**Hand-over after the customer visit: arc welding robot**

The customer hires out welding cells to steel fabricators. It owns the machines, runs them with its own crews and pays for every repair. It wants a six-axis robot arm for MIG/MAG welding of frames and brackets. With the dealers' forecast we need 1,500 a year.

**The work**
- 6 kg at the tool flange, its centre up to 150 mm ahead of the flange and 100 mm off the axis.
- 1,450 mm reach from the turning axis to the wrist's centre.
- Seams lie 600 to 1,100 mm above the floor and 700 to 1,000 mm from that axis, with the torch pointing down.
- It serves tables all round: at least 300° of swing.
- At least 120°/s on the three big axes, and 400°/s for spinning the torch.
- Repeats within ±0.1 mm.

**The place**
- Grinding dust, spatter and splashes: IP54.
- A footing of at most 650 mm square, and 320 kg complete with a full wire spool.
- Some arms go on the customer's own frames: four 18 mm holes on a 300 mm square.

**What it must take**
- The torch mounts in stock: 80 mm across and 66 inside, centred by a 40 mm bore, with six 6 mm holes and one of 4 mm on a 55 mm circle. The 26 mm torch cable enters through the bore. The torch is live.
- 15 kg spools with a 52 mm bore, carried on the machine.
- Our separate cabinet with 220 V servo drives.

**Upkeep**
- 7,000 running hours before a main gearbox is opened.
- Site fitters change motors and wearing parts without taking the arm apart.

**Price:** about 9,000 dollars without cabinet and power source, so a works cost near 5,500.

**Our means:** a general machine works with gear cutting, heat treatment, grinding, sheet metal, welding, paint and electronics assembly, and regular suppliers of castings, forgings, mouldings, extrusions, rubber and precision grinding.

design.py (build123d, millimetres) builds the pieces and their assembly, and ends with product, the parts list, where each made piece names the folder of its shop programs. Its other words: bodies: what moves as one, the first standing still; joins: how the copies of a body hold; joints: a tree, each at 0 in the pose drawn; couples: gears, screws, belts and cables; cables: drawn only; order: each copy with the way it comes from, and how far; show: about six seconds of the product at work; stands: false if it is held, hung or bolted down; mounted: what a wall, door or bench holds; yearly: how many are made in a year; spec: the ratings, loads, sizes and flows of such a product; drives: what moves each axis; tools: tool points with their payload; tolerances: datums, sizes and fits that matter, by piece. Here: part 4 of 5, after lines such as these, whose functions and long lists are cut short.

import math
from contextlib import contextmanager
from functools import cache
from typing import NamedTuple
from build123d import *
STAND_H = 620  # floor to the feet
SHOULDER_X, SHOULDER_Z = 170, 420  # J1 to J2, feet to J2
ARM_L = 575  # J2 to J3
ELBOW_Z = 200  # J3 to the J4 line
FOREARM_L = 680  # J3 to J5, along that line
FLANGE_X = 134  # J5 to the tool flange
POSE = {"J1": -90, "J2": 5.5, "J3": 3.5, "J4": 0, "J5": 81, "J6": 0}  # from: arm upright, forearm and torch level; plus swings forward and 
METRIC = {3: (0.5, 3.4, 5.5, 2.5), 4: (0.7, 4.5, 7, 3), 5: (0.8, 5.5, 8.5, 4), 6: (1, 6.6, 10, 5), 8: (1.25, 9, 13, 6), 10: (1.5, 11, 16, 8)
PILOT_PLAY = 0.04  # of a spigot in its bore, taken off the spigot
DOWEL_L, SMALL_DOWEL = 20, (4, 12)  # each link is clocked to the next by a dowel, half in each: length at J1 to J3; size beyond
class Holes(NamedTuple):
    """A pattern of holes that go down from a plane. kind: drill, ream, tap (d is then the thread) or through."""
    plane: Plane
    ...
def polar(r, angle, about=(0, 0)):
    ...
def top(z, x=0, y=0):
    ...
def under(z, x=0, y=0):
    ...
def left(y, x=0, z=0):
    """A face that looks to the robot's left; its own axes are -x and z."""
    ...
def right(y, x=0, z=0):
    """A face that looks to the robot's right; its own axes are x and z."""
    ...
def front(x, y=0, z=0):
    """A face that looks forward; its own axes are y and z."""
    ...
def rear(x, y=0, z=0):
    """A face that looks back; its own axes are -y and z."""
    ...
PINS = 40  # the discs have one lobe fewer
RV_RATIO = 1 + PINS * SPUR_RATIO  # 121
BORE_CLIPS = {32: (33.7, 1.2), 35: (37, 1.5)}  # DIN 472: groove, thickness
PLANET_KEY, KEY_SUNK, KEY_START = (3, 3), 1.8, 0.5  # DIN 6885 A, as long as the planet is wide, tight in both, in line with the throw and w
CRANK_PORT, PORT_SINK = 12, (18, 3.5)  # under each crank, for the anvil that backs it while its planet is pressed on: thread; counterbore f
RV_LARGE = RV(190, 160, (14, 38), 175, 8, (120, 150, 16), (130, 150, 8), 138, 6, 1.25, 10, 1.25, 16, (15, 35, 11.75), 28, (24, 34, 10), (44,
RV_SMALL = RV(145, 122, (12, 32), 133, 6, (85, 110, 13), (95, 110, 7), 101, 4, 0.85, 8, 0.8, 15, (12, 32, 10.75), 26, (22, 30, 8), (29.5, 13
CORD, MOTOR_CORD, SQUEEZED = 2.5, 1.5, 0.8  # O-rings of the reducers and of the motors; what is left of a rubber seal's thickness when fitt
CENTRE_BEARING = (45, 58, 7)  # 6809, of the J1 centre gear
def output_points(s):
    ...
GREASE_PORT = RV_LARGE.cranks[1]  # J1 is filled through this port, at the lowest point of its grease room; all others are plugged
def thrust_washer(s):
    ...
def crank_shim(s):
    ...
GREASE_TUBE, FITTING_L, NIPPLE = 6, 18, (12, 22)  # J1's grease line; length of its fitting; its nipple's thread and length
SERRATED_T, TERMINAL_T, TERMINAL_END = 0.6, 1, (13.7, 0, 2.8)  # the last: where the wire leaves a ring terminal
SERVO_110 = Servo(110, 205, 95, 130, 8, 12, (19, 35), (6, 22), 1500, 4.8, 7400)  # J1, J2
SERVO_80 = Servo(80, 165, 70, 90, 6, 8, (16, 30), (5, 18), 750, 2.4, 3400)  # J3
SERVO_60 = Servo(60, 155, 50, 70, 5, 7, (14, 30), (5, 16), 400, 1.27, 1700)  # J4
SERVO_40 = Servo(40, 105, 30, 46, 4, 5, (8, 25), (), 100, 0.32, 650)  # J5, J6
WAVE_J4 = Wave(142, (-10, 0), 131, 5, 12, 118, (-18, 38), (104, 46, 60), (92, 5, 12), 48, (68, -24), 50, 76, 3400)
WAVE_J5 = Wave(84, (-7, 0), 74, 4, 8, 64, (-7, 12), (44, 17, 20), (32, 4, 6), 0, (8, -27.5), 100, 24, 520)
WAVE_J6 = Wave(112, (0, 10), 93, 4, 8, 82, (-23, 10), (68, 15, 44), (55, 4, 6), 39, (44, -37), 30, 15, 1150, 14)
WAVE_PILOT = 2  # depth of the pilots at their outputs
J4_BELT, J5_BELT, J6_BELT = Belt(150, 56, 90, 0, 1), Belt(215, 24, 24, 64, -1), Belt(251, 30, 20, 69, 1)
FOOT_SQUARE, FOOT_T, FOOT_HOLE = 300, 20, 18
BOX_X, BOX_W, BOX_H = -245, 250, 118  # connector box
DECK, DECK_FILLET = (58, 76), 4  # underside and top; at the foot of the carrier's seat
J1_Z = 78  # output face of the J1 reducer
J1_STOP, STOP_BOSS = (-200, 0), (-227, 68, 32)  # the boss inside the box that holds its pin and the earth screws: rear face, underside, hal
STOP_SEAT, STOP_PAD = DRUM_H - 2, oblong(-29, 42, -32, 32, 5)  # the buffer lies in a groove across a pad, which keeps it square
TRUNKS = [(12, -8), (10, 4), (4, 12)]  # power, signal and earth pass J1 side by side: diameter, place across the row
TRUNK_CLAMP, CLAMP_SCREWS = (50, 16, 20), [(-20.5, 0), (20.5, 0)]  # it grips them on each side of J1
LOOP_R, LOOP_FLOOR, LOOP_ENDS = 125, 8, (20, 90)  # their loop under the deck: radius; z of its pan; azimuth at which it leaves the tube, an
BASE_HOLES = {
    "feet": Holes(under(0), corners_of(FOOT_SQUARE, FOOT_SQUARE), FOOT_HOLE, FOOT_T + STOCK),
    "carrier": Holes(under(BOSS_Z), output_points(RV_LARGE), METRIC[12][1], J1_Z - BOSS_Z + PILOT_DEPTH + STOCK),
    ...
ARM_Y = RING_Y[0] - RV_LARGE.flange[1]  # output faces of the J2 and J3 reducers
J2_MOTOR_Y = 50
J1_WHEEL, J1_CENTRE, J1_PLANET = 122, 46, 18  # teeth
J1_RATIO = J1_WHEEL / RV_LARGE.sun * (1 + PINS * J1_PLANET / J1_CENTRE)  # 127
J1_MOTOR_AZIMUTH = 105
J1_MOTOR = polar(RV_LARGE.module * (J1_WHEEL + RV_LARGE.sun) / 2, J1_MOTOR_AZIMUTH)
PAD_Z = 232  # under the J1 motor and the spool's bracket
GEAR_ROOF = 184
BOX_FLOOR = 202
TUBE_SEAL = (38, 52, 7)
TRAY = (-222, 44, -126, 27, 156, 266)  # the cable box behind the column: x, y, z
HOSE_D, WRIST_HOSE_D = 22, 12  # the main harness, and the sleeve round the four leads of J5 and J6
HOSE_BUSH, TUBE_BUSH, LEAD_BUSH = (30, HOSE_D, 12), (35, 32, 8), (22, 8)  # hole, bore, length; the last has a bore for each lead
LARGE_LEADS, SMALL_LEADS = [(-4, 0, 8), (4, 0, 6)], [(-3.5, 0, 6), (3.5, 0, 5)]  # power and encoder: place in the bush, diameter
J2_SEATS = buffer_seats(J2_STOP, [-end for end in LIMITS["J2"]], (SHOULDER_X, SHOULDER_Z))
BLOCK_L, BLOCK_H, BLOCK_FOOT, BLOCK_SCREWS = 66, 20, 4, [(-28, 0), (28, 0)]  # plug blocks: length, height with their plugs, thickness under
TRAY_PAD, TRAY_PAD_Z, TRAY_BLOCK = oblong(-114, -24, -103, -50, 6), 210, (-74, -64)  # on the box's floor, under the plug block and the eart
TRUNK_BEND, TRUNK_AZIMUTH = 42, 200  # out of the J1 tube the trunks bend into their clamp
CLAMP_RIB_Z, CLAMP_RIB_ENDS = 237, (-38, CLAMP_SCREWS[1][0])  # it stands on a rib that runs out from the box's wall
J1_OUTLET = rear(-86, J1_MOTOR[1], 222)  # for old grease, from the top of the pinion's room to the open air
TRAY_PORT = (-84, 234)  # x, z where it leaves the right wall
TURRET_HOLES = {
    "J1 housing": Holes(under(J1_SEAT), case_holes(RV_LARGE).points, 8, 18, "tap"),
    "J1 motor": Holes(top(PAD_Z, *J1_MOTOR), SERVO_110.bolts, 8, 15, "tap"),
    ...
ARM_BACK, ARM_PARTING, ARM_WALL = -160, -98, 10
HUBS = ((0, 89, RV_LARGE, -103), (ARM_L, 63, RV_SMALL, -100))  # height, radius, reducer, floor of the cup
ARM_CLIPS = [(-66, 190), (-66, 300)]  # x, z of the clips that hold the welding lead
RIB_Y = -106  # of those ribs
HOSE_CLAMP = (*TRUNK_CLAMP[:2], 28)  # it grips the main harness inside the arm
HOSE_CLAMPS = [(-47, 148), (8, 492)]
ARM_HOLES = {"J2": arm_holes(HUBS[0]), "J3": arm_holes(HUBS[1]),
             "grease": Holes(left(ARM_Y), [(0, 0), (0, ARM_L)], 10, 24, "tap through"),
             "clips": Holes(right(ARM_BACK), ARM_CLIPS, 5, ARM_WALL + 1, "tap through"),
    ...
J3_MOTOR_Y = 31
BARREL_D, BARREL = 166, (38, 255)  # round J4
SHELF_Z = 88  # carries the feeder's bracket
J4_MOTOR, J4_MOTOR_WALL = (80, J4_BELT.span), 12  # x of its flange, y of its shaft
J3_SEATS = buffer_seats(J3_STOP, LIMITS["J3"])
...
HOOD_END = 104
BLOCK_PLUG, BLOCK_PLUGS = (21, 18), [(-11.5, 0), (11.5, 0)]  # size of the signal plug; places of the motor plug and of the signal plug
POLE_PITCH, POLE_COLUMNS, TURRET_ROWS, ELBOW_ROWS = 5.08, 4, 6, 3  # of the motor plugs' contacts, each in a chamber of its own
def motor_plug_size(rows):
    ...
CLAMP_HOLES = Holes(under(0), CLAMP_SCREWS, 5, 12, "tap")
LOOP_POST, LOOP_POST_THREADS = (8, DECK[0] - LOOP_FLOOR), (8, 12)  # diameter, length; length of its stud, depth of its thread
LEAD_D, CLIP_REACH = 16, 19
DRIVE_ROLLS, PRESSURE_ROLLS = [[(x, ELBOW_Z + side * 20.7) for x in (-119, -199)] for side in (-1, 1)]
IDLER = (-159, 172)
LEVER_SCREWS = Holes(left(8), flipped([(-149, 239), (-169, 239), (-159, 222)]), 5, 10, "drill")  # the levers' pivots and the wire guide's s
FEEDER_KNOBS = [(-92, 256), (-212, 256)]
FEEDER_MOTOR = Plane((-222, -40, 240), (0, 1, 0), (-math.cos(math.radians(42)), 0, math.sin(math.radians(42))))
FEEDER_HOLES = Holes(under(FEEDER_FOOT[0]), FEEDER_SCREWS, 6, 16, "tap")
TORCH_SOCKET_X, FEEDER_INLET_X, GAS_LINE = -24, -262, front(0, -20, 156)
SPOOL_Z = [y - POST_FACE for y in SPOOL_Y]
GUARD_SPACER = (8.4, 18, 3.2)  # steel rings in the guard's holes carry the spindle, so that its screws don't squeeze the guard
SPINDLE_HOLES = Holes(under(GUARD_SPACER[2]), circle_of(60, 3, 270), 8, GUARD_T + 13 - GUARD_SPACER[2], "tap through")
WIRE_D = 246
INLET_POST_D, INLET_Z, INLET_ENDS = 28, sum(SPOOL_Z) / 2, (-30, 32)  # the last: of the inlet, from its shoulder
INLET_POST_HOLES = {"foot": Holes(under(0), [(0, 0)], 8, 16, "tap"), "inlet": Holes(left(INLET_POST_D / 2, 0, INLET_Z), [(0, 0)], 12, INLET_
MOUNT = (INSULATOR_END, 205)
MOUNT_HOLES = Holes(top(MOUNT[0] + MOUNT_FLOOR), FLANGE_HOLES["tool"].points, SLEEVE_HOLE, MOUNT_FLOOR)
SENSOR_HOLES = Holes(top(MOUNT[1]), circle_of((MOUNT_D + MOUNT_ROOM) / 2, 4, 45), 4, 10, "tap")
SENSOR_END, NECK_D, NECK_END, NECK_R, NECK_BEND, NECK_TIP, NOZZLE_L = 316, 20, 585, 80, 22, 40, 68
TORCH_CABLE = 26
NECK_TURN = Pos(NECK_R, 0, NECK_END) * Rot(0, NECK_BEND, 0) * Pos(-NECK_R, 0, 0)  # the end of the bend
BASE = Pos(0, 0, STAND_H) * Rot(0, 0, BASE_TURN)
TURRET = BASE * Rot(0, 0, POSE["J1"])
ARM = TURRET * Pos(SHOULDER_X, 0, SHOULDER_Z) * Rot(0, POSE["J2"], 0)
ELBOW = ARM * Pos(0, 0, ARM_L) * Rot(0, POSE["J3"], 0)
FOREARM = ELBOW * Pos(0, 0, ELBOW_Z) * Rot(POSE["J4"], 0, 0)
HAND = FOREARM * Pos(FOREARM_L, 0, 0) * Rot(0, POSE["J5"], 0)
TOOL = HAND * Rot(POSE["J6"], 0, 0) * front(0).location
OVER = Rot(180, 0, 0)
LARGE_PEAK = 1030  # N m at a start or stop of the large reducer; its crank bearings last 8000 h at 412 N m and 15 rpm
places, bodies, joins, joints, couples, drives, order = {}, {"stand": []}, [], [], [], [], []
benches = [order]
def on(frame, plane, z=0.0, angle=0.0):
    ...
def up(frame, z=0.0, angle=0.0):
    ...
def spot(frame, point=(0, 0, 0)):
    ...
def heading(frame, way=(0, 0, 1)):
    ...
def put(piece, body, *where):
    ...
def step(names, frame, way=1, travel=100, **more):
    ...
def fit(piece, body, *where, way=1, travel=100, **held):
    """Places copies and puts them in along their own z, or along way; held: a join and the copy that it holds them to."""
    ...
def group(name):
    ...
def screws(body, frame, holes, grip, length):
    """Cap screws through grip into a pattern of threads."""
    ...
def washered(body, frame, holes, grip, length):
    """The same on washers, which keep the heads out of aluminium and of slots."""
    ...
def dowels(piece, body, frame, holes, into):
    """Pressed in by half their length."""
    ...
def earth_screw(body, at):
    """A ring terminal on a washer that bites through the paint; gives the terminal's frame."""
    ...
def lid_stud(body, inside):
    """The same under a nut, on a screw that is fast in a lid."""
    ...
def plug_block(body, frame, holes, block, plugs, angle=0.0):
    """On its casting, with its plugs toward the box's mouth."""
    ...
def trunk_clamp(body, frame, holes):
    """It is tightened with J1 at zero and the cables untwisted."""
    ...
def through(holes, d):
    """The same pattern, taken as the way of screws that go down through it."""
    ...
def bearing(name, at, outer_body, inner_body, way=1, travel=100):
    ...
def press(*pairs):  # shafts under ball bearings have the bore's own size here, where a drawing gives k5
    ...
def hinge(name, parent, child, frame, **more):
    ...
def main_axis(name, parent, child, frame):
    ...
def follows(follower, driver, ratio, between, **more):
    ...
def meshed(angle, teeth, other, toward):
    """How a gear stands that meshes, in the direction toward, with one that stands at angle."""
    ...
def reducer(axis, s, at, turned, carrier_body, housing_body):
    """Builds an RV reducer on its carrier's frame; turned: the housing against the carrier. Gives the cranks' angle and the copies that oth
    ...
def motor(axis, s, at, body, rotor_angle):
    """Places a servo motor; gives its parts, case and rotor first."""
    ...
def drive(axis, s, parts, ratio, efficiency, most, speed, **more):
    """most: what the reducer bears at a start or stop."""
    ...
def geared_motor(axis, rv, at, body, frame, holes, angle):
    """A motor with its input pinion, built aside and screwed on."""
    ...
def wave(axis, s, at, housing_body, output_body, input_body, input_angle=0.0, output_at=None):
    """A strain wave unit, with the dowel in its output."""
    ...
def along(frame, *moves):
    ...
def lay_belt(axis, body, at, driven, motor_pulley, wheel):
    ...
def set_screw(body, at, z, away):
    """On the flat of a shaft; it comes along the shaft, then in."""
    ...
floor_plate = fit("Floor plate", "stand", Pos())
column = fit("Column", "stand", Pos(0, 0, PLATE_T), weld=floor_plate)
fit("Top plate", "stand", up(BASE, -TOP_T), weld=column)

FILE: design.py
anchors = fit("Anchor", "stand", *[Pos(x, y) for x, y in ANCHORS])
fit("Washer M16", "stand", *[Pos(x, y, PLATE_T) for x, y in ANCHORS])
fit("Nut M16", "stand", *[Pos(x, y, PLATE_T + 3) for x, y in ANCHORS])

# J1: the carrier stands on the base, the pin housing turns with the turret
J1_AT = up(BASE, J1_Z)
main_axis("J1", "stand", "turret", J1_AT)  # the controller keeps all six ranges; 2 degrees beyond those of J1, J2 and J3, a lug meets a buffer

with group("J1"):
    crank_angle, planets, carrier, hold, lower = reducer("J1", RV_LARGE, J1_AT, POSE["J1"], "stand", "turret")
    wheel_angle = meshed(crank_angle, J1_PLANET, J1_CENTRE, 180)
    tube = fit("J1 cable tube", "stand", J1_AT, way=-1, travel=140, press=carrier)
    with group("centre gear"):
        centre_gear = fit("Centre gear", "J1 wheel", up(J1_AT, 0, wheel_angle))
        j1_wheel = fit("J1 wheel", "J1 wheel", up(J1_AT, 0, wheel_angle), press=centre_gear)
        upper = bearing("Centre bearing", up(BASE, GEAR_ROOF), "turret", "J1 wheel")
    step(["@centre gear"], J1_AT)
    fit("Wave washer", "turret", up(TURRET, GEAR_ROOF + CENTRE_BEARING[2]))
    with group("turret"):
        turret = fit("Turret", "turret", TURRET)
        fit("Tube seal", "turret", up(TURRET, BOX_FLOOR) * OVER, press=turret)
    step(["@turret"], TURRET, travel=150)
    press((lower[0], hold), (upper[1], centre_gear))
    screws("turret", TURRET, TURRET_HOLES["J1 housing"], RV_LARGE.flange[1] - RV_LARGE.flange[0], 40)
    for end in (up(J1_AT, J1_TUBE[2]), J1_AT * OVER):
        fit("Tube bush", "stand", end, travel=20, press=tube)
    fit("Port plug", "turret", on(TURRET, J1_OUTLET, -0.5), travel=12)
    fit("Grease fitting", "stand", on(J1_AT, under(PORT_SINK[1], *GREASE_PORT)), travel=12)
    with group("base"):
        base = fit("Base", "stand", BASE)
        dowels("Large dowel", "stand", BASE, BASE_HOLES["dowels"], base)
        fit("Port plug", "stand", *[BASE * at for at in BASE_HOLES["hold-down"].places()], travel=12)
        stop_pin = fit("J1 stop pin", "stand", BASE * Pos(*J1_STOP, STOP_SEAT))
        fit("J1 buffer", "stand", BASE * Pos(*J1_STOP, STOP_SEAT), press=stop_pin)
        fit("Set screw M5x10", "stand", BASE * BASE_HOLES["stop lock"].places(11 - PILOT_PLAY / 2 - BASE_HOLES["stop lock"].depth)[0], travel=30)
    step(["@base"], BASE, -1)
    screws("stand", BASE, through(BASE_HOLES["carrier"], 12), 0, 45)
    fit("Grease nipple", "stand", BASE * BASE_HOLES["nipple"].places(-0.5)[0], travel=30)
    trunk_clamp("stand", BASE, BASE_HOLES["clamp"])
    fit("Loop post", "stand", *[BASE * at for at in BASE_HOLES["posts"].places()], travel=70)
    fit("Loop pan", "stand", on(BASE, under(LOOP_FLOOR)), travel=20)
    screws("stand", BASE, BASE_HOLES["posts"], LOOP_POST[1] + PAN_T, 10)
step(["@J1"], BASE)
fit("Washer M16", "stand", *[BASE * Pos(x, y, FOOT_T) for x, y in BASE_HOLES["feet"].points], travel=30)
fit("Bolt M16x60", "stand", *[BASE * Pos(x, y, FOOT_T + 3) for x, y in BASE_HOLES["feet"].points], travel=62)
fit("Nut M16", "stand", *[BASE * Pos(x, y, -TOP_T - 14.8) for x, y in BASE_HOLES["feet"].points], way=-1, travel=30)
hinge("J1 wheel", "stand", "J1 wheel", up(BASE, GEAR_ROOF))
follows("J1 wheel", "J1 crank A", -J1_PLANET / J1_CENTRE, [centre_gear, planets[0]])
follows("J1 crank B", "J1 wheel", -J1_CENTRE / J1_PLANET, [planets[1], centre_gear])
J1_MOTOR_AT = on(TURRET, under(PAD_Z, *J1_MOTOR), 0, 90)  # plugs to the rear
parts, pinion = geared_motor("J1", RV_LARGE, J1_MOTOR_AT, "turret", TURRET, TURRET_HOLES["J1 motor"], -90 - meshed(wheel_angle - POSE["J1"], J1_WHEEL, RV_LARGE.sun, J1_MOTOR_AZIMUTH))
follows("J1 rotor", "J1 wheel", J1_RATIO / (PINS * J1_PLANET / J1_CENTRE), [pinion, j1_wheel])
drive("J1", SERVO_110, parts, J1_RATIO, 0.75, LARGE_PEAK, 145)

# the connector plate, with the encoders' battery and its board behind it
PANEL_X = BOX_X - GASKET_GAP
PANEL = on(BASE, rear(PANEL_X))
base_earths = [earth_screw("stand", up(BASE * at, 0, angle)) for at, angle in zip(BASE_HOLES["earth"].places(), (180, -90, -150))]
fit("Connector gasket", "stand", on(BASE, rear(BOX_X)))
with group("panel"):
    fit("Connector plate", "stand", PANEL)
    for s, parts in zip(SOCKETS, (("Power socket", "Power hood"), ("Socket", "Hood"))):
        step([name for piece in parts for name in put(piece, "stand", PANEL * Pos(*s.at, PANEL_T))], PANEL)
    washered("stand", PANEL, PANEL_TAPS["power"], 5, 10)  # their tips stay short of the gasket
    screws("stand", PANEL, PANEL_TAPS["signal"], 5, 10)
    fit("Standoff", "stand", *[PANEL * at * OVER for at in PANEL_TAPS["board"].places(-PANEL_T)], travel=10)
    fit("Battery board", "stand", PANEL * Pos(*BOARD_AT, -STANDOFF) * OVER)
    fit("Screw M3x6", "stand", *[PANEL * at * OVER for at in PANEL_TAPS["board"].places(-PANEL_T - STANDOFF - BOARD_T)], travel=10)
    fit("Battery pack", "stand", PANEL * Pos(*PACK_AT) * OVER)
    fit("Screw M3x6", "stand", *[PANEL * at * OVER for at in PANEL_TAPS["pack"].places(-PANEL_T - 3)], travel=10)
    plate_earth = earth_screw("stand", up(PANEL * Pos(*EARTH_AT) * OVER, 0, 90))
step(["@panel"], PANEL)
screws("stand", BASE, BASE_HOLES["plate"], GASKET_GAP + PANEL_T, 12)

# J2 and J3: the carriers stand on the upper arm, the motors on the joints' axes
J2_AT, J3_AT = on(ARM, left(ARM_Y)), on(ARM, left(ARM_Y, 0, ARM_L))
J2_MOTOR_AT = on(TURRET, right(J2_MOTOR_Y, SHOULDER_X, SHOULDER_Z))  # plugs on top
J3_MOTOR_AT = on(ELBOW, right(J3_MOTOR_Y), 0, -90)  # plugs to the front
main_axis("J2", "turret", "arm", J2_AT)
main_axis("J3", "arm", "elbow", J3_AT)


def shoulder_drive(axis, s, at, turned, body, frame, holes, motor_at, motor_angle):
    with group(f"{axis} reducer"):
        crank_angle, planets, *_ = reducer(axis, s, at, turned, "arm", body)
        fit(f"{axis} carrier O-ring", "arm", up(at, SQUEEZED * CORD / 2), way=-1, travel=10)
    step([f"@{axis} reducer"], at, -1)
    screws(body, frame, holes[f"{axis} housing"], s.flange[1] - s.flange[0], 40 if s is RV_LARGE else 35)
    sun_angle = meshed(crank_angle, s.planet, s.sun, 180) - turned
    parts, pinion = geared_motor(axis, s, motor_at, body, frame, holes[f"{axis} motor"], 180 - sun_angle - motor_angle)
    follows(f"{axis} rotor", f"{axis} crank A", RV_RATIO / PINS, [pinion, planets[0]])
    follows(f"{axis} crank B", f"{axis} rotor", PINS / RV_RATIO, [planets[1], pinion])
    return parts


def hub_screws(hub, length):
    z, _, s, floor = hub
    washered("arm", ARM, Holes(right(floor, 0, z), output_points(s), s.output[1], 0), 0, length)


fit("Grease plug", "turret", *[TURRET * at for at in TURRET_HOLES["grease"].places()], travel=12)
drive("J2", SERVO_110, shoulder_drive("J2", RV_LARGE, J2_AT, -POSE["J2"], "turret", TURRET, TURRET_HOLES, J2_MOTOR_AT, 0), RV_RATIO, 0.85, LARGE_PEAK, 133)
LID_Z = TRAY[5] + GASKET_GAP
for at in J2_SEATS:
    fit("J2 buffer", "turret", on(TURRET, at), travel=14)
turret_earths = [earth_screw("turret", up(TURRET * at, 0, angle)) for at, angle in zip(TURRET_HOLES["earth"].places(), (180, 200, 10))]
plug_block("turret", TURRET, TURRET_HOLES["block"], "Trunk plug block", ("Trunk motor plug", "Trunk signal plug"))
trunk_clamp("turret", TURRET, TURRET_HOLES["clamp"])
with group("tray lid"):
    lid = fit("Tray lid", "turret", up(TURRET, LID_Z))
    tray_earth = lid_stud("turret", on(TURRET, under(LID_Z, *TRAY_STUD.points[0]), 0, 180))
    fit("Large lead bush", "turret", *[on(TURRET, top(LID_Z + LID_T, *at), 0, angle) for at, angle in zip(TRAY_LEADS, (0, 90))], press=lid)
fit("Tray gasket", "turret", up(TURRET, TRAY[5]), travel=20)
fit("Hose bush", "turret", TURRET * TURRET_HOLES["port"].places()[0], press=turret)
step(["@tray lid"], TURRET, travel=40)
screws("turret", TURRET, TURRET_HOLES["lid"], GASKET_GAP + LID_T, 12)

with group("upper arm"):
    fit("Upper arm", "arm", ARM)
    for (x, z), (hub, *_), first in zip(HOSE_CLAMPS, HUBS, (-66, 20)):  # each is closed round the harness, and drawn in with it through the nearer cup
        clamp_at = on(ARM, right(RIB_Y, x, z))
        benches[-1].append({"put": put("Hose clamp", "arm", clamp_at), "path": along(ARM, (-x, -0.3, first), (0, 0, hub - z - first), (0, -80, 0))})
        screws("arm", clamp_at, CLAMP_HOLES, ARM_HOLES["clamps"].depth, 30)
step(["@upper arm"], ARM, (0, -1, 0))
hub_screws(HUBS[0], 35)
arm_earth = earth_screw("arm", up(ARM * ARM_HOLES["earth"].places()[0], 0, 180))
with group("elbow"):
    elbow = fit("Elbow", "elbow", ELBOW)
    fit("Grease plug", "elbow", *[ELBOW * at for at in ELBOW_HOLES["grease"].places()], travel=12)
    drive("J3", SERVO_80, shoulder_drive("J3", RV_SMALL, J3_AT, POSE["J3"], "elbow", ELBOW, ELBOW_HOLES, J3_MOTOR_AT, -90), RV_RATIO, 0.75, 410, 145)
    for at in J3_SEATS:
        fit("J3 buffer", "elbow", on(ELBOW, at), travel=12)
step(["@elbow"], J3_AT)
hub_screws(HUBS[1], 30)
fit("Grease plug", "arm", *[on(ARM, right(floor, 0, z)) for z, _, _, floor in HUBS], travel=12)
fit("Lead clamp", "arm", *[ARM * at for at in ARM_HOLES["clips"].places()])
screws("arm", ARM, ARM_HOLES["clips"], 1.6, 10)

# J4: a belt into a hollow strain wave unit
J4_AT, J4_MOTOR_AT = on(ELBOW, J4_LINE, BULKHEAD[0]), on(ELBOW, rear(J4_MOTOR[0], J4_MOTOR[1], ELBOW_Z), 0, 180)  # plugs below
pulley_angle, wheel_angle = [phase - 180 for phase in belt_phases(J4_BELT)]
J4_OUTPUT, J4_INPUT = up(J4_AT, WAVE_J4.output[1]), on(J4_AT, under(WAVE_J4.input[1]), 0, wheel_angle)
main_axis("J4", "elbow", "forearm", J4_OUTPUT)
with group("J4 reducer"):
    wave("J4", WAVE_J4, J4_AT, "elbow", "forearm", "J4 input", -wheel_angle)
step(["@J4 reducer"], J4_AT, -1, 140)
screws("elbow", ELBOW, ELBOW_HOLES["J4 reducer"], -WAVE_J4.flange[0], 20)
j4_wheel = fit("J4 wheel", "J4 input", J4_INPUT)
washered("J4 input", J4_INPUT, through(J4_WHEEL_HOLES, 4), 0, 16)
parts = motor("J4", SERVO_60, J4_MOTOR_AT, "elbow", pulley_angle)
step(parts, J4_MOTOR_AT, -1, 50)
fit("Tapped plate", "elbow", up(J4_MOTOR_AT, J4_MOTOR_WALL))
screws("elbow", J4_MOTOR_AT, Holes(under(0), SERVO_60.bolts, SERVO_60.screw, 0), SERVO_60.flange, 25)
pulley = fit(f"Pulley {J4_BELT.motor}", "J4 rotor", up(J4_MOTOR_AT, J4_PULLEY_Z, pulley_angle))
fit("Pulley washer", "J4 rotor", up(J4_MOTOR_AT, J4_PULLEY_Z + PULLEY_L))
screws("J4 rotor", J4_MOTOR_AT, Holes(top(J4_PULLEY_Z + PULLEY_L), [(0, 0)], END_SCREW[SERVO_60], 0), 1.6, 12)
lay_belt("J4", "elbow", up(J4_MOTOR_AT, J4_PULLEY_Z, 180), "J4 input", pulley, j4_wheel)
drive("J4", SERVO_60, parts, WAVE_J4.ratio * J4_BELT.wheel / J4_BELT.motor, 0.65, 180, 217)
shaft = fit("J4 shaft", "forearm", J4_OUTPUT, travel=140)
screws("forearm", J4_AT, WAVE_J4.output_holes, 8, 16)
dowels("Wrist dowel", "forearm", J4_OUTPUT, J4_SHAFT_HOLES["forearm's dowel"], shaft)
fit("J4 cable tube", "forearm", up(J4_OUTPUT, 18) * OVER, travel=140, press=shaft)
fit("Gear gasket", "elbow", on(ELBOW, J4_LINE, BARREL[0] - GASKET_T), way=-1, travel=20)
COVER_AT = on(ELBOW, J4_LINE, BARREL[0] - GASKET_GAP - COVER_T)
with group("gear cover"):
    cover = fit("Gear cover", "elbow", COVER_AT)
    fit("J4 seal", "elbow", up(COVER_AT, COVER_T - J4_SEAL[2]), travel=20, press=cover)
step(["@gear cover"], COVER_AT, -1, 20)
screws("elbow", ELBOW, ELBOW_HOLES["cover"], GASKET_GAP + COVER_T, 16)
fit("Face seal", "elbow", on(ELBOW, J4_LINE, SEAL_FLOOR), press=elbow)
fit("Eye plug", "elbow", ELBOW * ELBOW_HOLES["eye"].places()[0], travel=14)  # in place of the eye bolt, once the robot stands
fit("Hose bush", "elbow", ELBOW * ELBOW_HOLES["port"].places()[0], press=elbow)
for name, angle in (("J3 leads", 0), ("J4 leads", 90)):
    fit("Small lead bush", "elbow", up(ELBOW * ELBOW_HOLES[name].places()[0], 0, angle), travel=20, press=elbow)
fit("Wrist lead bush", "elbow", ELBOW * ELBOW_HOLES["wrist leads"].places()[0], travel=70, press=elbow)
elbow_earths = [earth_screw("elbow", up(ELBOW * at, 0, angle)) for at, angle in zip(ELBOW_HOLES["earth"].places(), (180, 0))]
plug_block("elbow", ELBOW, ELBOW_HOLES["block"], "Plug block", ("Block motor plug", "Block plug"), 180)
fit("Junction gasket", "elbow", on(ELBOW, right(JUNCTION[4] + GASKET_T)), way=-1, travel=20)
JUNCTION_AT = on(ELBOW, right(JUNCTION[4] + GASKET_GAP))
with group("junction lid"):
    fit("Junction lid", "elbow", up(JUNCTION_AT, -LID_T))
    junction_earth = lid_stud("elbow", up(JUNCTION_AT * Pos(*JUNCTION_STUD.points[0]), 0, 180))
step(["@junction lid"], JUNCTION_AT, -1)
screws("elbow", ELBOW, ELBOW_HOLES["junction"], GASKET_GAP + LID_T, 12)
with group("forearm"):
    forearm = fit("Forearm", "forearm", FOREARM)
    fit("Wrist lead bush", "forearm", FOREARM * ROOT_HOLES["leads"].places()[0], travel=20, press=forearm)
step(["@forearm"], FOREARM, (1, 0, 0))
washered("forearm", FOREARM, Holes(front(ROOT_SEAT[1]), ROOT_HOLES["screws"].points, 6, 0), 0, 20)


# J5 and J6: belts along the cheeks; J6 crosses the J5 axis by mitre gears
def belt_frames(b):
    """The motor's face and the wrist pulley's axis, z outward and x along the forearm, to the rear on the left side; the angle from that x to the belt's way toward the wrist."""
    face, dip = cheek(b.side, CHEEK_SEAT)[0], b.side * math.degrees(math.asin(b.height / b.span)) + 90 * (1 + b.side)
    return on(FOREARM * Pos(b.x, 0, b.height), face), on(FOREARM * Pos(FOREARM_L, 0, 0), face), dip


def belt_motor(axis, b):
    face, _, dip = belt_frames(b)
    phase, plugs = belt_phases(b)[0], -90  # J5's plugs to the front, J6's to the rear
    with group(f"{axis} motor"):
        fit("Motor plate", "forearm", face if b.side < 0 else up(face, PANEL_T) * Rot(0, 180, 0))
        parts = motor(axis, SERVO_40, up(face, 0, plugs), "forearm", dip + phase - plugs)
        step(parts, face, -1)
        screws("forearm", face, Holes(under(0), SERVO_40.bolts, SERVO_40.screw, 0), SERVO_40.flange, 10)
        pulley_at = up(face, PULLEY_Y - CHEEK_SEAT, dip + phase)
        pulley = fit(f"Pulley {b.motor}", f"{axis} rotor", pulley_at)
        set_screw(f"{axis} rotor", pulley_at, PULLEY_SCREW, 50)
    step([f"@{axis} motor"], face, travel=130)
    washered("forearm", FOREARM, cheek_holes(b.side)["motor"], PANEL_T, 16)
    return parts, pulley, up(face, PULLEY_Y - CHEEK_SEAT, dip)


def wrist_pulley(b, body):
    _, hub, dip = belt_frames(b)
    at = up(hub, PULLEY_Y - CHEEK_SEAT, dip + belt_phases(b)[1])
    pulley = fit(f"Pulley {b.wheel}", body, at)
    set_screw(body, at, PULLEY_SCREW, 50)
    return pulley


J5_AT, J6_AT, BEVEL_AT, POST_AT = on(HAND, left(-CHEEK_SEAT)), on(HAND, front(WRIST[1])), on(HAND, left(POST_Y)), on(HAND, front(0, POST_Y))
J5_UNIT = on(FOREARM, left(-CHEEK_SEAT, FOREARM_L))
main_axis("J5", "forearm", "wrist", on(HAND, left(-WRIST_Y)))
main_axis("J6", "wrist", "flange", up(TOOL, J6_OUTPUT_X))
wrist = fit("Wrist", "wrist", HAND, way=(1, 0, 0))
with group("J5 reducer"):
    wave("J5", WAVE_J5, J5_UNIT, "forearm", "wrist", "J5 input", 180 - belt_frames(J5_BELT)[2] - belt_phases(J5_BELT)[1], J5_AT)
step(["@J5 reducer"], J5_UNIT, -1)
screws("forearm", FOREARM, cheek_holes(-1)["reducer"], -WAVE_J5.flange[0], 16)
washered("wrist", J5_AT, WAVE_J5.output_holes, J5_SCREW_SEAT + WRIST_Y - WAVE_PILOT, 18)

bevel_angle = belt_frames(J6_BELT)[2] + belt_phases(J6_BELT)[1] - POSE["J5"]  # in the wrist
post_angle = 180 - 180 / MITRE_TEETH + -bevel_angle % (360 / MITRE_TEETH)  # its set screw looks into the fork
with group("post"):
    post = fit("Post shaft", "J6 post", up(POST_AT, 0, post_angle))
    outer = bearing("Small bearing", up(POST_AT, POST_BEARINGS[1]), "wrist", "J6 post", -1)
    fit("Bearing spacer", "wrist", POST_AT, way=-1)
    inner = bearing("Small bearing", up(POST_AT, POST_BEARINGS[0]), "wrist", "J6 post", -1)
    fit("Shim ring", "J6 post", up(POST_AT, MITRE_BACK), way=-1)
    press((outer[1], post), (inner[1], post))
step(["@post"], POST_AT, travel=110)
fit("Set screw M5x10", "wrist", HAND * Pos(POST_LOCK, POST_Y, SMALL_BEARING[1] / 2 - PILOT_PLAY / 2 + 10), travel=30)
post_gear = put("Mitre gear", "J6 post", up(POST_AT, 0, post_angle))
order.append({"put": post_gear, "path": along(HAND, (-14, 0, 0), (0, -30, 0), (-90, 0, 0))})
set_screw("J6 post", up(POST_AT, 0, post_angle), MITRE_SCREW, -90)
TRUNNION_AT = on(HAND, left(0))
with group("trunnion"):
    trunnion = fit("Trunnion", "wrist", TRUNNION_AT)
    rings = [bearing("Bevel bearing", up(TRUNNION_AT, y), "wrist", "J6 bevel", way) for y, way in zip(TRUNNION_BEARINGS, (-1, 1))]
    with group("bevel"):
        bevel_shaft = fit("Bevel shaft", "J6 bevel", up(BEVEL_AT, 0, bevel_angle))
        bevel_gear = fit("Mitre gear", "J6 bevel", up(BEVEL_AT, 0, bevel_angle), way=-1)
        set_screw("J6 bevel", up(BEVEL_AT, 0, bevel_angle), MITRE_SCREW, -90)
    step(["@bevel"], BEVEL_AT, -1)
    support = bearing("Support bearing", up(TRUNNION_AT, CHEEK_SEAT - SUPPORT_BEARING[2]), "forearm", "wrist", -1)
    press(*[(a, trunnion) for a, _ in rings], *[(b, bevel_shaft) for _, b in rings], (support[0], forearm), (support[1], trunnion))
step(["@trunnion"], TRUNNION_AT)
screws("wrist", HAND, WRIST_HOLES["trunnion"], TRUNNION_HOLES.depth, 30)
fit("Shim ring", "J6 bevel", up(TRUNNION_AT, TRUNNION_Y[1]), travel=30)
fit("End seal", "wrist", on(HAND, left(WRIST_GAP[1])), way=-1, travel=10, press=wrist)
for name in ("fill", "vent", "mitre grease"):
    fit("Wrist plug", "wrist", HAND * WRIST_HOLES[name].places(-0.3)[0], travel=12)
hinge("J6 post", "wrist", "J6 post", up(POST_AT, POST_BEARINGS[1]))
hinge("J6 bevel", "wrist", "J6 bevel", up(TRUNNION_AT, TRUNNION_BEARINGS[1]))
fit("Tube seal", "wrist", on(HAND, front(J6_ROOM - TUBE_SEAL[2])), press=wrist)
with group("J6 reducer"):
    ring_angle = meshed(post_angle, J6_PINION, J6_WHEEL, 180)
    j6_parts = wave("J6", WAVE_J6, J6_AT, "wrist", "flange", "J6 input")
    j6_wheel = fit("J6 wheel", "J6 input", on(HAND, front(0), 0, ring_angle), way=-1, press=j6_parts[2])
step(["@J6 reducer"], J6_AT)
screws("wrist", HAND, WRIST_HOLES["J6 reducer"], WAVE_J6.flange[1], 20)
with group("tool flange"):
    flange = fit("Tool flange", "flange", TOOL)
    tube = fit("J6 cable tube", "flange", up(TOOL, J6_TUBE_END) * OVER, travel=80, press=flange)
step(["@tool flange"], TOOL)
screws("flange", TOOL, through(FLANGE_HOLES["reducer"], 4), -FLANGE_HOLES["reducer"].sink[1], 12)
fit("Tube bush", "flange", up(TOOL, J6_TUBE_END - J6_TUBE[2]) * OVER, travel=15, press=tube)
follows("J6 post", "J6 input", -J6_WHEEL / J6_PINION, [post, j6_wheel])
follows("J6 bevel", "J6 post", -1, [bevel_gear, post_gear[0]])

parts, pulley, belt_at = belt_motor("J5", J5_BELT)
lay_belt("J5", "forearm", belt_at, "J5 input", pulley, wrist_pulley(J5_BELT, "J5 input"))
drive("J5", SERVO_40, parts, WAVE_J5.ratio * J5_BELT.wheel / J5_BELT.motor, 0.68, 54, 172)
parts, pulley, belt_at = belt_motor("J6", J6_BELT)
lay_belt("J6", "forearm", belt_at, "J6 bevel", pulley, wrist_pulley(J6_BELT, "J6 bevel"))
drive("J6", SERVO_40, parts, WAVE_J6.ratio * J6_WHEEL / J6_PINION * J6_BELT.wheel / J6_BELT.motor, 0.65, 27, 500, **{"with": "J5"})
for name, side in (("Right cover", -1), ("Left cover", 1)):
    fit("Cover gasket", "forearm", on(FOREARM, right(-CHEEK_RIM if side < 0 else CHEEK_RIM + FOAM_T)), way=-side)
    with group(name):
        cover = fit(name, "forearm", FOREARM)
        fit("Cover sleeve", "forearm", *[FOREARM * at for at in cheek_holes(side)["cover"].places()], travel=25, press=cover)
    step([f"@{name}"], FOREARM, (0, side, 0))
    screws("forearm", FOREARM, cheek_holes(side)["cover"], LIMITER[2] + LIMITER_FLANGE[1], 12)

with group("insulator"):
    insulator = fit("Insulator", "flange", TOOL)
    fit("Torch dowel", "flange", TOOL * Pos(*TOOL_PIN[0], FLANGE_X + (INSULATOR_T - TORCH_DOWEL[1]) / 2), travel=20, glue=insulator)
step(["@insulator"], TOOL)
fit("Torch mount", "flange", TOOL)
fit("Insulating cup", "flange", on(TOOL, MOUNT_HOLES.plane))
fit("Insulating bush", "flange", *[TOOL * at for at in MOUNT_HOLES.places(-MOUNT_FLOOR)], travel=10)
fit("Clamp ring", "flange", on(TOOL, MOUNT_HOLES.plane, CUP_FLOOR))
screws("flange", TOOL, through(MOUNT_HOLES, 4), CUP_FLOOR + CLAMP_RING_T, 25)
NECK = up(TOOL, 0, 180)  # it bends to the right
step(put("Shock sensor", "flange", TOOL) + put("Torch neck", "flange", NECK) + put("Gas nozzle", "flange", up(NECK * NECK_TURN, NECK_TIP)), TOOL)
screws("flange", TOOL, SENSOR_HOLES, 18, 25)
SHELF = up(ELBOW, SHELF_Z)
fit("Feeder bracket", "elbow", SHELF, way=(-1, 0, 0.2))
screws("elbow", ELBOW, ELBOW_HOLES["shelf"], BRACKET_T, 12)
feeder = put("Feeder frame", "elbow", ELBOW) + put("Feeder foot", "elbow", ELBOW) + put("Feeder motor", "elbow", on(ELBOW, FEEDER_MOTOR)) + put("Torch socket", "elbow", on(ELBOW, J4_LINE))
feeder += put("Gas valve", "elbow", ELBOW) + put("Feeder lid", "elbow", ELBOW) + put("Feed roll", "elbow", *[on(ELBOW, left(0, x, z)) for x, z in DRIVE_ROLLS + PRESSURE_ROLLS])
feeder += put("Idler gear", "elbow", on(ELBOW, left(0, *IDLER))) + put("Feeder knob", "elbow", *[ELBOW * Pos(x, 4, z) for x, z in FEEDER_KNOBS])
feeder += put("Feeder screw", "elbow", *[ELBOW * at for at in LEVER_SCREWS.places()])
press(*[(part, feeder[0]) for part in feeder[1:]])
step(feeder, ELBOW)
screws("elbow", ELBOW, FEEDER_HOLES, BRACKET_T, 16)
SPOOL_AT, INLET_AT = on(TURRET, left(POST_FACE, *SPOOL)), on(TURRET, left(POST_FACE, *INLET), 0, -INLET_TILT)
GUIDE_AT = INLET_AT * INLET_POST_HOLES["inlet"].places()[0]
with group("spool holder"):
    fit("Spool bracket", "turret", TURRET)
    fit("Spool guard", "turret", SPOOL_AT)
    fit("Guard spacer", "turret", *[SPOOL_AT * at for at in SPINDLE_HOLES.places()], way=-1, travel=10)
    holder = put("Spindle", "turret", SPOOL_AT) + put("Spool hub", "spool", SPOOL_AT)
    step(holder, SPOOL_AT)
    screws("turret", SPOOL_AT, SPINDLE_HOLES, GUARD_SPACER[2] + POST_T, 25)
    fit("Inlet post", "turret", INLET_AT)
    screws("turret", INLET_AT, INLET_POST_HOLES["foot"], POST_T, 20)
    fit("Wire inlet", "turret", GUIDE_AT, travel=40)
step(["@spool holder"], TURRET, (0, 1, 0))
screws("turret", TURRET, TURRET_HOLES["bracket"], POST_T, 20)
step(put("Spool", "spool", SPOOL_AT) + put("Wire coil", "spool", SPOOL_AT), SPOOL_AT, travel=130)
fit("Spool nut", "spool", SPOOL_AT)
hinge("spool", "turret", "spool", up(SPOOL_AT, SPOOL_Z[0]), holds_by=holder)

# ---------------------------------------------------------------- cables
# Rails, all from the cabinet, which is left out; its stop circuit takes the motors' power away and lets the brakes close:
#   motors    220 V three-phase from six drives: J1, J2 7 A (21 peak), J3 4 A (12), J4 2.8 A (8.4), J5, J6 1.1 A (3.3)   power trunk: 24 poles, two to each phase of J1 and J2, and earth
#             switched from a bus of up to 390 V, on 600 V cores of 0.75 mm2, through the power socket and the blocks' motor plugs only
#   brakes    24 V from six relays, 3 A in all                                                                           signal trunk: 7 poles, then each motor's power lead
#   encoders  5 V 0.9 A and a serial pair from each drive; 3.6 V from the battery board while the cabinet is off         signal trunk: 14 poles
#   shock sensor  24 V 20 mA to the safety input                                                                         torch cable, then the feeder's lead
#   feeder    24 V 5 A for its motor and gas valve, from the power source                                                feeder's lead
#   welding   350 A at 60% duty, back to the power source by the work's own lead                                         welding lead, 50 mm2, then the torch cable
#   earth     4 mm2 from the power trunk's socket to the base, then a wire of its own, through no plug, to the turret, the upper arm and the elbow;
#             from these to the connector plate and both lids, and by each plug block's frame and its leading contacts to the motors' cases
# Gas runs from the hose through valve, torch socket, torch cable and neck to the nozzle; these are bought, and their bores are not drawn
FRAMES = {"stand": BASE, "turret": TURRET, "arm": ARM, "elbow": ELBOW, "forearm": FOREARM, "wrist": HAND, "flange": HAND}
cables = []


def cable(d, finish, *stretches):
    """Each stretch: a body, then points (x, y, z, and the way the cable runs there) in its frame."""
    cables.append({"d": d, "finish": finish, "through": [[body, spot(FRAMES[body], p[:3]), heading(FRAMES[body], p[3:])] for body, *points in stretches for p in points]})


def plug(body, motor_at, s, which):
    """Where a lead enters a motor's power plug (0) or its encoder's (1)."""
    at = FRAMES[body].inverse() * motor_at
    return (*spot(at, (0, *servo_plugs(s)[which])), *heading(at, (0, -1, 0)))


def crimped(body, terminal_at, way):
    """Where a wire leaves (1) or enters (-1) a ring terminal."""
    at = FRAMES[body].inverse() * terminal_at
    return (*spot(at, TERMINAL_END), *heading(at, (way, 0, 0)))


def about_j1(r, azimuth, z, way, rise, aside=0.0):
    """A cable's point that runs toward the azimuth way and climbs by rise degrees, moved aside to its left."""
    return (*polar(aside, way + 90, polar(r, azimuth)), z, *polar(math.cos(math.radians(rise)), way), math.sin(math.radians(rise)))


def through_j1(across):
    """A trunk's free length: from the base's clamp once round the pan, then up the J1 tube and into the turret's clamp."""
    (leaves, held), (_, length, h) = LOOP_ENDS, TRUNK_CLAMP
    high, low = DECK[0] - h / 2, LOOP_FLOOR + TRUNKS[0][0] / 2
    gripped = [(*polar(end * length / 2, held - 90, polar(LOOP_R + across, held)), high, *polar(1, held - 90), 0) for end in (-1, 1)]
    loop = [about_j1(LOOP_R, held - 45 * k, z, held - 45 * k - 90, rise, across) for k, (z, rise) in enumerate([((high + low) / 2 + 3, -17)] + 6 * [(low, 0)], 1)]
    inward = [about_j1(r, leaves + ahead, z, leaves + way, rise, across) for r, ahead, z, way, rise in ((115, 36, low, -86, 0), (51, 5, low + 6, -160, 15), (0, 0, J1_Z + TUBE_BUSH[2], 180, 90))]
    lay = (leaves + 180 - POSE["J1"] + TRUNK_AZIMUTH) / 2  # half way up, the row has made half of the turret's turn
    level = CLAMP_RIB_Z + h / 2
    upward = [about_j1(0, 0, z, way, 90, across) for z, way in ((J1_Z + J1_TUBE[2] / 2, lay), (level - TRUNK_BEND, TRUNK_AZIMUTH))]
    return ("stand", *gripped, *loop, *inward), ("turret", *upward, *[about_j1(TRUNK_BEND + end, TRUNK_AZIMUTH, level, TRUNK_AZIMUTH, 0, across) for end in (0, length)])


BLACK, FLOOR, IN_LID = "black rubber", -STAND_H, (LID_Z - 5, LID_Z + 7)
BLOCK_END, PLUG_Y, PLUG_Z = BLOCK_PLUGS[1][0] + BLOCK_PLUG[0] / 2, HOSE_WEB[1] + BLOCK_H, TRAY_PAD_Z + BLOCK_H
# The trunks are loose, greased robot cores and shielded pairs in braided sleeves; like the earth wire, they are rated for 360 degrees of twist a metre each way.
SLACK = [[(-196, 50, 37, 0.7, -0.7, -0.1), (-146, 24, 33, 1, 0, 0), (-88, 62, 36, 0.6, 0.8, 0.1)],
         [(-203, 0, 46, 0.8, -0.65, 0), (-168, -16, 46, 1, 0, 0.05), (-126, 20, 48, 0.25, 1, 0), (-91, 91, 48, 1, 1, 0)]]  # a bow in each lets the connector plate be drawn off
ON_PLUGS = [[(-12, 0, 0, 0.25, -0.9, -0.4), (-22.5, -4, -7, -1, 0, 0), (-0.5, -13, -7, 1, -0.2, 0)],
            [(7, -6, 0, 0.65, -0.7, -0.4), (18, 9, -7, -1, 1.1, -0.1), (BLOCK_END, 4, -7, 1, 0, 0)]]  # where trunk, J1 lead and J2 lead meet the turret's motor plug and its signal plug
for k, ((u, z), _) in enumerate(SOCKETS):
    cable(20 - 4 * k, BLACK, ("stand", (PANEL_X - PANEL_T - HOOD_END, -u, z, -1, 0, 0), (-470 + 30 * k, -70, 30, 0.1, -1, -0.4), (-290, -228 + 26 * k, -110, 0.5, -0.1, -1),
                              (-250, -150 + 26 * k, -430, -0.1, 0.6, -1), (-420, -20 + 30 * k, FLOOR + 10.5, -1, 0.4, 0)))  # to the cabinet
    trunk_end, to_j1, to_j2 = [(TRAY_BLOCK[0] + x, TRAY_BLOCK[1] + y, PLUG_Z + h, *way) for x, y, h, *way in ON_PLUGS[k]]
    d, across = TRUNKS[k]
    cable(d, BLACK, ("stand", (PANEL_X - PANEL_T + 14, -u, z - 12, 1, -0.1, -0.1), *SLACK[k]), *through_j1(across), ("turret", trunk_end))  # the trunks, from their sockets to their plugs
    side, _, d = LARGE_LEADS[k]
    cable(d, BLACK, ("turret", to_j1, *[[(-154, -44, 225, -1, 1, 0.2)], [(-84, -42, 221, -1, 0, 0), (-150, -32, 226, -1, 0.7, 0.3)]][k], *[(TRAY_LEADS[0][0] + side, TRAY_LEADS[0][1], z, 0, 0, 1) for z in IN_LID], (-178 + side, 40, 325 + 70 * k, 0.1, 1, 0.4), plug("turret", J1_MOTOR_AT, SERVO_110, k)))
    cable(d, BLACK, ("turret", to_j2, *[(TRAY_LEADS[1][0], TRAY_LEADS[1][1] + side, z, 0, 0, 1) for z in IN_LID], (34, -10 + side, 440, 0.2, 0.5, 1), (128, 105 + 60 * k, 562 + 8 * k, 1, 1, 0), plug("turret", J2_MOTOR_AT, SERVO_110, k)))
    side, _, d = SMALL_LEADS[k]
    to_j3 = [(J3_PORT[0] + side, PLUG_Y - 1, 111, 0, 1, 0), (116, PLUG_Y, 106, -0.6, 0.75, 0.4)][k]
    to_j4 = [[(106, PLUG_Y, 100, 1, 0.7, -0.2), (130, PLUG_Y + 6, 98, 1, 0, 0), (160, 71, 99, 1, 0, 0.1)], [(JUNCTION_BLOCK[0] + BLOCK_END, 67, 103 + side, 1, 0, -0.1), (157, 69, 102.5 + side, 1, 0.15, 0.1)]][k]
    cable(d, BLACK, ("elbow", to_j3, *[(J3_PORT[0] + side, J3_PORT[1], z, 0, 0, -1) for z in (91, 83)], (108 + side, 98 + 38 * k, 28, 0.1, 0.3 + k, -1), plug("elbow", J3_MOTOR_AT, SERVO_80, k)))
    cable(d, BLACK, ("elbow", *to_j4, (184, 72, 107 + side, 1, 0, 0), (200, 72, 107 + side, 1, 0, 0), *[[(226, 100, 104, 0, 1, 0), (190, 124, 112, -1, 0, 0.3)], [(226, 96, 122, 0, 1, 0.9)]][k], plug("elbow", J4_MOTOR_AT, SERVO_60, k)))
    for b in (J5_BELT, J6_BELT):  # out of their sleeve, along the bridge
        y, z = 2.1 * b.side, 2.1 - 4.2 * k
        beyond = [(335, -47, 62 + 2 * z, 1, 0, 0), (b.x - 26.5, -22, 62 + 2 * z, 0, 1, 0), (b.x - 26.5, 22, 62 + 2 * z, 0, 1, 0), (b.x, 48, 62 + 2 * z, 1, 0, 0), (b.x + 46, 34 - 22 * (1 - k), 62 + 2 * z, 0, -1, 0)] if b is J5_BELT else []
        cable(4, BLACK, ("elbow", [(104 - 1.5 * y, PLUG_Y, 110 + z, 1, 1, 0), (127 - y, PLUG_Y, 110 + z, 0, 1, 0)][k], (143.5, PLUG_Y + 17 + y, 112 + z, 1, 0, 0.1), *[(WRIST_PORT[0] + y, at, WRIST_PORT[1] + z, 0, -1, 0) for at in (PLUG_Y, HOSE_WEB[1] + 6)]))  # a loop from their plug into it
        cable(4, BLACK, ("forearm", (ROOT[1] + 6, y, ROOT_LEADS[1] + z, 1, 0, 0), *beyond, plug("forearm", up(belt_frames(b)[0], 0, -90), SERVO_40, k)))
COIL_R, COIL_X, COIL_PITCH = 48, 166, 38  # the wrist's harness lies one and a half turns round the J4 shaft; at the ends of J4's range these close to radius 37 and open to 70
coil = [(COIL_X + COIL_PITCH * turns, *polar(COIL_R, 180 - 360 * turns), COIL_PITCH / math.tau / COIL_R, *polar(1, 90 - 360 * turns)) for turns in (0, 0.25, 0.5, 0.75, 1)]
cable(WRIST_HOSE_D, BLACK, ("elbow", *[(WRIST_PORT[0], y, WRIST_PORT[1], 0, -1, 0) for y in (HOSE_WEB[1] + 6, HOSE_WEB[0] - 2)], (157, -14, 140, 0.15, -1, 0.9), *[(x, y, z + ELBOW_Z, *way) for x, y, z, *way in coil[:2]]),
      ("forearm", *coil[3:], (222, -18, 44, 0.9, 1, 0.65), *[(x, *ROOT_LEADS, 1, 0, 0) for x in (ROOT[0] + 2, ROOT[1] + 6)]))
GRIPPED = [[(x, RIB_Y - HOSE_CLAMP[2] / 2, z + end * HOSE_CLAMP[1] / 2, 0, 0, 1) for end in (-1, 1)] for x, z in HOSE_CLAMPS]
cable(HOSE_D, BLACK, ("turret", (TRAY_PORT[0], TRAY_BLOCK[1] - motor_plug_size(TURRET_ROWS)[1] / 2, 229, 0, -1, 0.28), (TRAY_PORT[0], -116, TRAY_PORT[1], 0, -1, 0), (TRAY_PORT[0], -135, TRAY_PORT[1], 0, -1, 0), (10, -245, 270, 1, 0, 0.4)),
      ("arm", (-34, -165, -20, 0.1, 0.75, 1), (-40, -126, 66, -0.1, 0.15, 1), *GRIPPED[0], *GRIPPED[1], (-20, -140, 585, -0.45, -0.4, 0.8), (-62, -200, 665, -0.2, -0.7, 0.7)),
      ("elbow", (0, -278, 170, 1, 0, 0.2), (95, -180, 130, 0.1, 0.9, -0.4), *[(ELBOW_PORT[0], y, ELBOW_PORT[1], 0, 1, 0) for y in (ELBOW_PORT[2] - 4, -40)],
       (JUNCTION_BLOCK[0] - 4, HOSE_WEB[1], JUNCTION_BLOCK[1], 0.2, 1, 0)))  # the main harness in its hose, clamped twice inside the upper arm; a bush grips each end
for pole, colour in ((0, "red rubber"), (2, BLACK)):  # battery to board, and board to the encoders' lines
    x, y = PANEL_X + STANDOFF + BOARD_T + 6, 17 - BOARD_AT[0] + pole
    cable(1.6, colour, ("stand", (PANEL_X + 10, 26.5 - PACK_AT[0], PACK_AT[1] + pole, 0, 1, 0), (PANEL_X + 30, pole - 30, 56, 0.3, -0.3, 1), (x, y, BOARD_AT[1] - 6, -1, -0.3, 0)))
    cable(1.6, colour, ("stand", (x, y, BOARD_AT[1] + 6, 1, 0, 0), (PANEL_X + 40, -36, 66 - pole, 0.3, 0.6, -1), (PANEL_X + 40, -8, 58 - pole, -0.3, 1, 0), (PANEL_X - PANEL_T + 14, 5, 62 - pole, -1, 0, 0)))
GREEN = "green rubber"
cable(4, GREEN, ("stand", crimped("stand", base_earths[0], 1), (PANEL_X + 36, 60, 84, 0.5, 1, -0.2), (PANEL_X - PANEL_T + 14, 82, 76, -1, 0, 0)))  # earth, from the socket to the base
cable(4, GREEN, ("stand", crimped("stand", base_earths[1], 1), (STOP_BOSS[0] - 3.4, -21, 66, 0, 0, -1), (PANEL_X + 31, -17, 38, 0, 0, -1), (PANEL_X + 17, -18, 25, -1, -0.1, 0), crimped("stand", plate_earth, -1)))  # and on to the plate
cable(TRUNKS[2][0], GREEN, ("stand", crimped("stand", base_earths[2], 1), (-214, 48, 56, 1, 0.2, -0.4), (-150, 52, 49, 1, 0.2, 0), (-96, 96, 48, 1, 1, 0)), *through_j1(TRUNKS[2][1]),
      ("turret", (-48, -58, 242, 1, -0.2, -0.4), (-24, -52, 219, 1, 0.1, -0.9), (-4, -70, 212, 0, -1, 0), crimped("turret", turret_earths[2], -1)))  # beside the trunks to the turret
cable(4, GREEN, ("turret", crimped("turret", turret_earths[0], 1), (-165, -92, 190, -1, 0, 0), (-198, -93, 226, 0, 0, 1), (-168, -94, 261, 1, 0, 0.2), crimped("turret", tray_earth, -1)))  # to its lid, with slack to lay that aside
cable(4, GREEN, ("turret", crimped("turret", turret_earths[1], 1), (TRAY_PORT[0] - 2, -112, 229, 0.1, -1, 0.7)))  # into the harness
cable(4, GREEN, ("elbow", crimped("elbow", elbow_earths[0], 1), (112, 41, 123, 0, -1, 0), (104, 12, 115, -0.3, -1, -0.4)))  # out of it to the elbow
cable(4, GREEN, ("elbow", crimped("elbow", elbow_earths[1], 1), (96, 66, 123, -1, 0.45, 0), (80, 85, 121, 0, 1, -0.1), (97, 101, 119, 1, 0.1, 0), crimped("elbow", junction_earth, -1)))  # and to its lid
cable(4, GREEN, ("arm", crimped("arm", arm_earth, 1), (-4, -126, 2, -1, -1, 0.1), (-24, -140, 8, -1, -0.5, 0.2)))  # out of the harness to the upper arm
NIPPLE_END = BASE_HOLES["nipple"].places(-NIPPLE[1])[0].position
cable(GREASE_TUBE, "white plastic", ("stand", (*NIPPLE_END, 0, 1, 0), (-165, -58, 34, 1, 0.3, 0), (-62, -16, 35, 1, 0.7, 0), (*GREASE_PORT, J1_Z + PORT_SINK[1] - FITTING_L, 0, 0, 1)))  # J1 is filled, or drained, from below
CLAMPED = [(x - CLIP_REACH, ARM_BACK - LEAD_D / 2 - 2.3, z, 0, 0, 1) for x, z in ARM_CLIPS]
OUTSIDE = [("stand", (-820, -480, FLOOR + 8.5, 0.5, 1, 0), (-640, -120, -380, 0.4, 0.6, 1), (-520, 70, 110, 0.5, 0.3, 1)), ("turret", (-130, -300, 330, 0.6, 0.3, 1)), ("arm", *CLAMPED, (-205, -150, 450, -0.3, 0.1, 1))]
cable(LEAD_D, "#b3122a rubber", *OUTSIDE, ("elbow", (-135, -112, 70, 0.5, 0.1, 1), (-61, -52, 151, 0.2, 1, 0.1)))  # welding lead
for d, (dx, dy), x in ((8, (6, -16), -49), (7, (-6, -16), -73)):  # gas hose and feeder's lead, tied to it
    beside = [(body, *[(p[0] + dx - 18 * (body == "stand"), p[1] + dy * (body != "stand"), *p[2:]) for p in points]) for body, *points in OUTSIDE]
    cable(d, BLACK, *beside, ("elbow", (x - 68, -132, 56, 0.5, 0.1, 1), (x + 2, -62, 138, 0.1, 1, 0.1), (x, -34, 140, 0, 1, 0)))
cable(6, BLACK, ("elbow", (-70, -34, 162, 0, -1, 0.4), (-150, -78, 236, -1, 0, 0.5), (-250, -73, 266, -0.3, 1, 0)))  # on to the feeder's motor
inlet_mouth, inlet_end = [(*spot(TURRET.inverse() * GUIDE_AT, (0, 0, z)), *heading(TURRET.inverse() * GUIDE_AT)) for z in INLET_ENDS]
cable(12, "#1c4f8c rubber", ("turret", inlet_end, (-440, 270, 900, -1, -0.1, 0.6), (-900, 160, 1200, 0, -0.4, 1)),
      ("elbow", (-860, 20, ELBOW_Z + 60, 1, -0.2, -0.1), (FEEDER_INLET_X, 0, ELBOW_Z, 1, 0, 0)))  # wire conduit, 2 m long for the arm's forward bow
cable(1.2, "copper", ("turret", (*spot(TURRET.inverse() * SPOOL_AT, (*polar(WIRE_D / 2 + 0.6, -7), INLET_Z)), -0.12, 0, 1), inlet_mouth))  # welding wire
cable(TORCH_CABLE, BLACK, ("elbow", (TORCH_SOCKET_X, 0, ELBOW_Z, 1, 0, 0), (40, 0, ELBOW_Z, 1, 0, 0)), ("forearm", (275, 0, 0, 1, 0, 0), (440, 0, 8, 1, 0, 0.25), (590, 0, 80, 1, 0, 0)),
      ("wrist", (35, 0, 0, 1, 0, 0)), ("flange", (MOUNT[1] - 12, 0, 0, 1, 0, 0)))  # torch cable

# ---------------------------------------------------------------- what each piece is
ORANGE, IRON, ALUMINIUM, MILD, GEAR_STEEL, ALLOY = "#f2571b paint", "cast iron", "aluminium A356", "mild steel S235", "case-hardening steel 16MnCr5", "alloy steel 42CrMo4"
pieces = {}


def made(material, finish, *names):
    pieces.update({name: {"folder": name.lower().replace(" ", "_"), "material": material, "finish": finish} for name in names})


def bought(name, sold_as, material, finish, grams, *threads, **more):
    pieces[name] = {"bought": sold_as, "material": material, "finish": finish, "grams": grams, **({"threads": [t for some in threads for t in some]} if threads else {}), **more}


def tapped(holes):
    return [{"male": False, "d": holes.d, "pitch": METRIC[holes.d][0], "from": spot(at), "to": spot(at, (0, 0, -holes.depth))} for at in holes.places()]


def thread(male, d, z0, z1, pitch=None):
    return [{"male": male, "d": d, "pitch": pitch or METRIC[d][0], "from": [0, 0, z0], "to": [0, 0, z1]}]


def sizes(what):
    return " x ".join(f"{v:g}" for v in what)


def weight(what, share):
    """Grams of a ring (bore, outside, width), as a share of one in solid steel."""
    return round(share * 0.0062 * (what[1]**2 - what[0]**2) * what[2], 1)


made(MILD, "black paint", "Floor plate", "Column", "Top plate", "Connector plate", "Feeder bracket", "Spool bracket")
made(MILD, ORANGE, "Tray lid", "Junction lid")
made(MILD, "zinc steel", "Motor plate", "Tapped plate", "Loop pan")
made(IRON, "black paint", "Base")
made("ductile iron", ORANGE, "Turret")
made(ALUMINIUM, ORANGE, "Upper arm", "Elbow", "Forearm", "Wrist")
made("aluminium 6061-T6", ORANGE, "Gear cover")
made(ALLOY, "blackened steel", "J1 stop pin")
made("PC-ABS V0", "#f2571b plastic", "Right cover", "Left cover")
made("foam", "black rubber", "Cover gasket")
made("rubber NBR", "black rubber", "Connector gasket", "Tray gasket", "Junction gasket", "Gear gasket")
made("phenolic laminate", "brown plastic", "Insulator", "Insulating cup", "Inlet post")
made("FR4", "green plastic", "Battery board")
made("steel C45", "blackened steel", "J1 cable tube", "J4 cable tube", "J6 cable tube", "J4 shaft", "Trunnion", "Bevel shaft", "Bearing spacer", "Tool flange", "Clamp ring")
made(GEAR_STEEL, "steel", "J1 planet gear", "J2 planet gear", "J3 planet gear", "Centre gear", "J1 wheel", "Post shaft", "J6 wheel")
for size, s in (("Large", RV_LARGE), ("Small", RV_SMALL)):
    made(ALLOY, "blackened steel", f"{size} pin housing")
    made(ALLOY, "steel", f"{size} carrier", f"{size} hold flange")
    made("bearing steel 100Cr6", "steel", f"{size} cycloid disc")
    made(MILD, "steel", f"{size} preload shim")
    made(GEAR_STEEL, "steel", f"{size} crankshaft", f"{size} pinion")
    for part in ("outer", "inner"):
        bought(f"{size} main bearing {part} ring", f"angular contact ball bearing {sizes(s.bearing)}", "bearing steel", "bright steel", weight(s.bearing, 0.34))
    bought(f"{size} output seal", f"rotary shaft seal {sizes(s.seal)}, NBR", "rubber", "black rubber", weight(s.seal, 0.18))
    for part, share in (("cup", 0.22), ("cone", 0.46)):
        bought(f"{size} taper bearing {part}", f"taper roller bearing {30202 if s is RV_LARGE else 30201}, {sizes(s.journal)}", "bearing steel", "bright steel", weight(s.journal, share))
    bought(f"{size} thrust washer", f"hardened thrust washer AS {s.journal[0]}{s.washer}, {sizes(thrust_washer(s))}", "bearing steel", "bright steel", weight(thrust_washer(s), 1))
    bought(f"{size} crank shim", f"shim ring DIN 988 {sizes(crank_shim(s))}, chosen by thickness", "steel", "bright steel", weight(crank_shim(s), 1))
    bought(f"{size} roller cage", f"cylindrical roller cage bearing {sizes(s.cage)}, C {20 if s is RV_LARGE else 14} kN, graded", "bearing steel", "bright steel", weight(s.cage, 0.6))
    bought(f"{size} ring pin", f"hardened cylindrical roller {s.pin} x {2 * s.disc}, in grades of 0.002", "bearing steel", "bright steel", weight((0, s.pin, 2 * s.disc), 1))
    bought(f"{size} circlip", f"shaft circlip DIN 471 {s.clip} x 1", "spring steel", "black steel", 0.5, flexible=True)
    bought(f"{size} cup circlip", f"bore circlip DIN 472 {s.journal[1]} x {BORE_CLIPS[s.journal[1]][1]}", "spring steel", "black steel", 3, flexible=True)
    bought(f"{size} planet key", f"parallel key DIN 6885 A {sizes((*PLANET_KEY, s.face))}", "steel", "bright steel", 0.5)
    pieces[f"{size} dowel"], pieces[f"{size} O-ring"] = {"bought": f"ISO2338 {s.dowel}x{DOWEL_L}"}, {"bought": f"ORING {s.pilot - 4}x{CORD}"}
pieces["Wrist dowel"] = {"bought": "ISO2338 {}x{}".format(*SMALL_DOWEL)}
pieces.update({f"{axis} carrier O-ring": {"bought": f"ORING {s.bore + 1}x{CORD}"} for axis, s in (("J2", RV_LARGE), ("J3", RV_SMALL))})
pieces.update({f"Motor {s.size} O-ring": {"bought": f"ORING {s.pilot}x{MOTOR_CORD}"} for s in (SERVO_110, SERVO_80)})

for name, sold_as, grams in (("Centre", "6809, 45 x 58 x 7", 20), ("Support", "6812, 60 x 78 x 10", 52), ("Bevel", "608 C3, 8 x 22 x 7", 6), ("Small", "688, 8 x 16 x 5", 2)):
    for part in ("outer", "inner"):
        bought(f"{name} bearing {part} ring", f"sealed ball bearing {sold_as}", "bearing steel", "bright steel", grams)
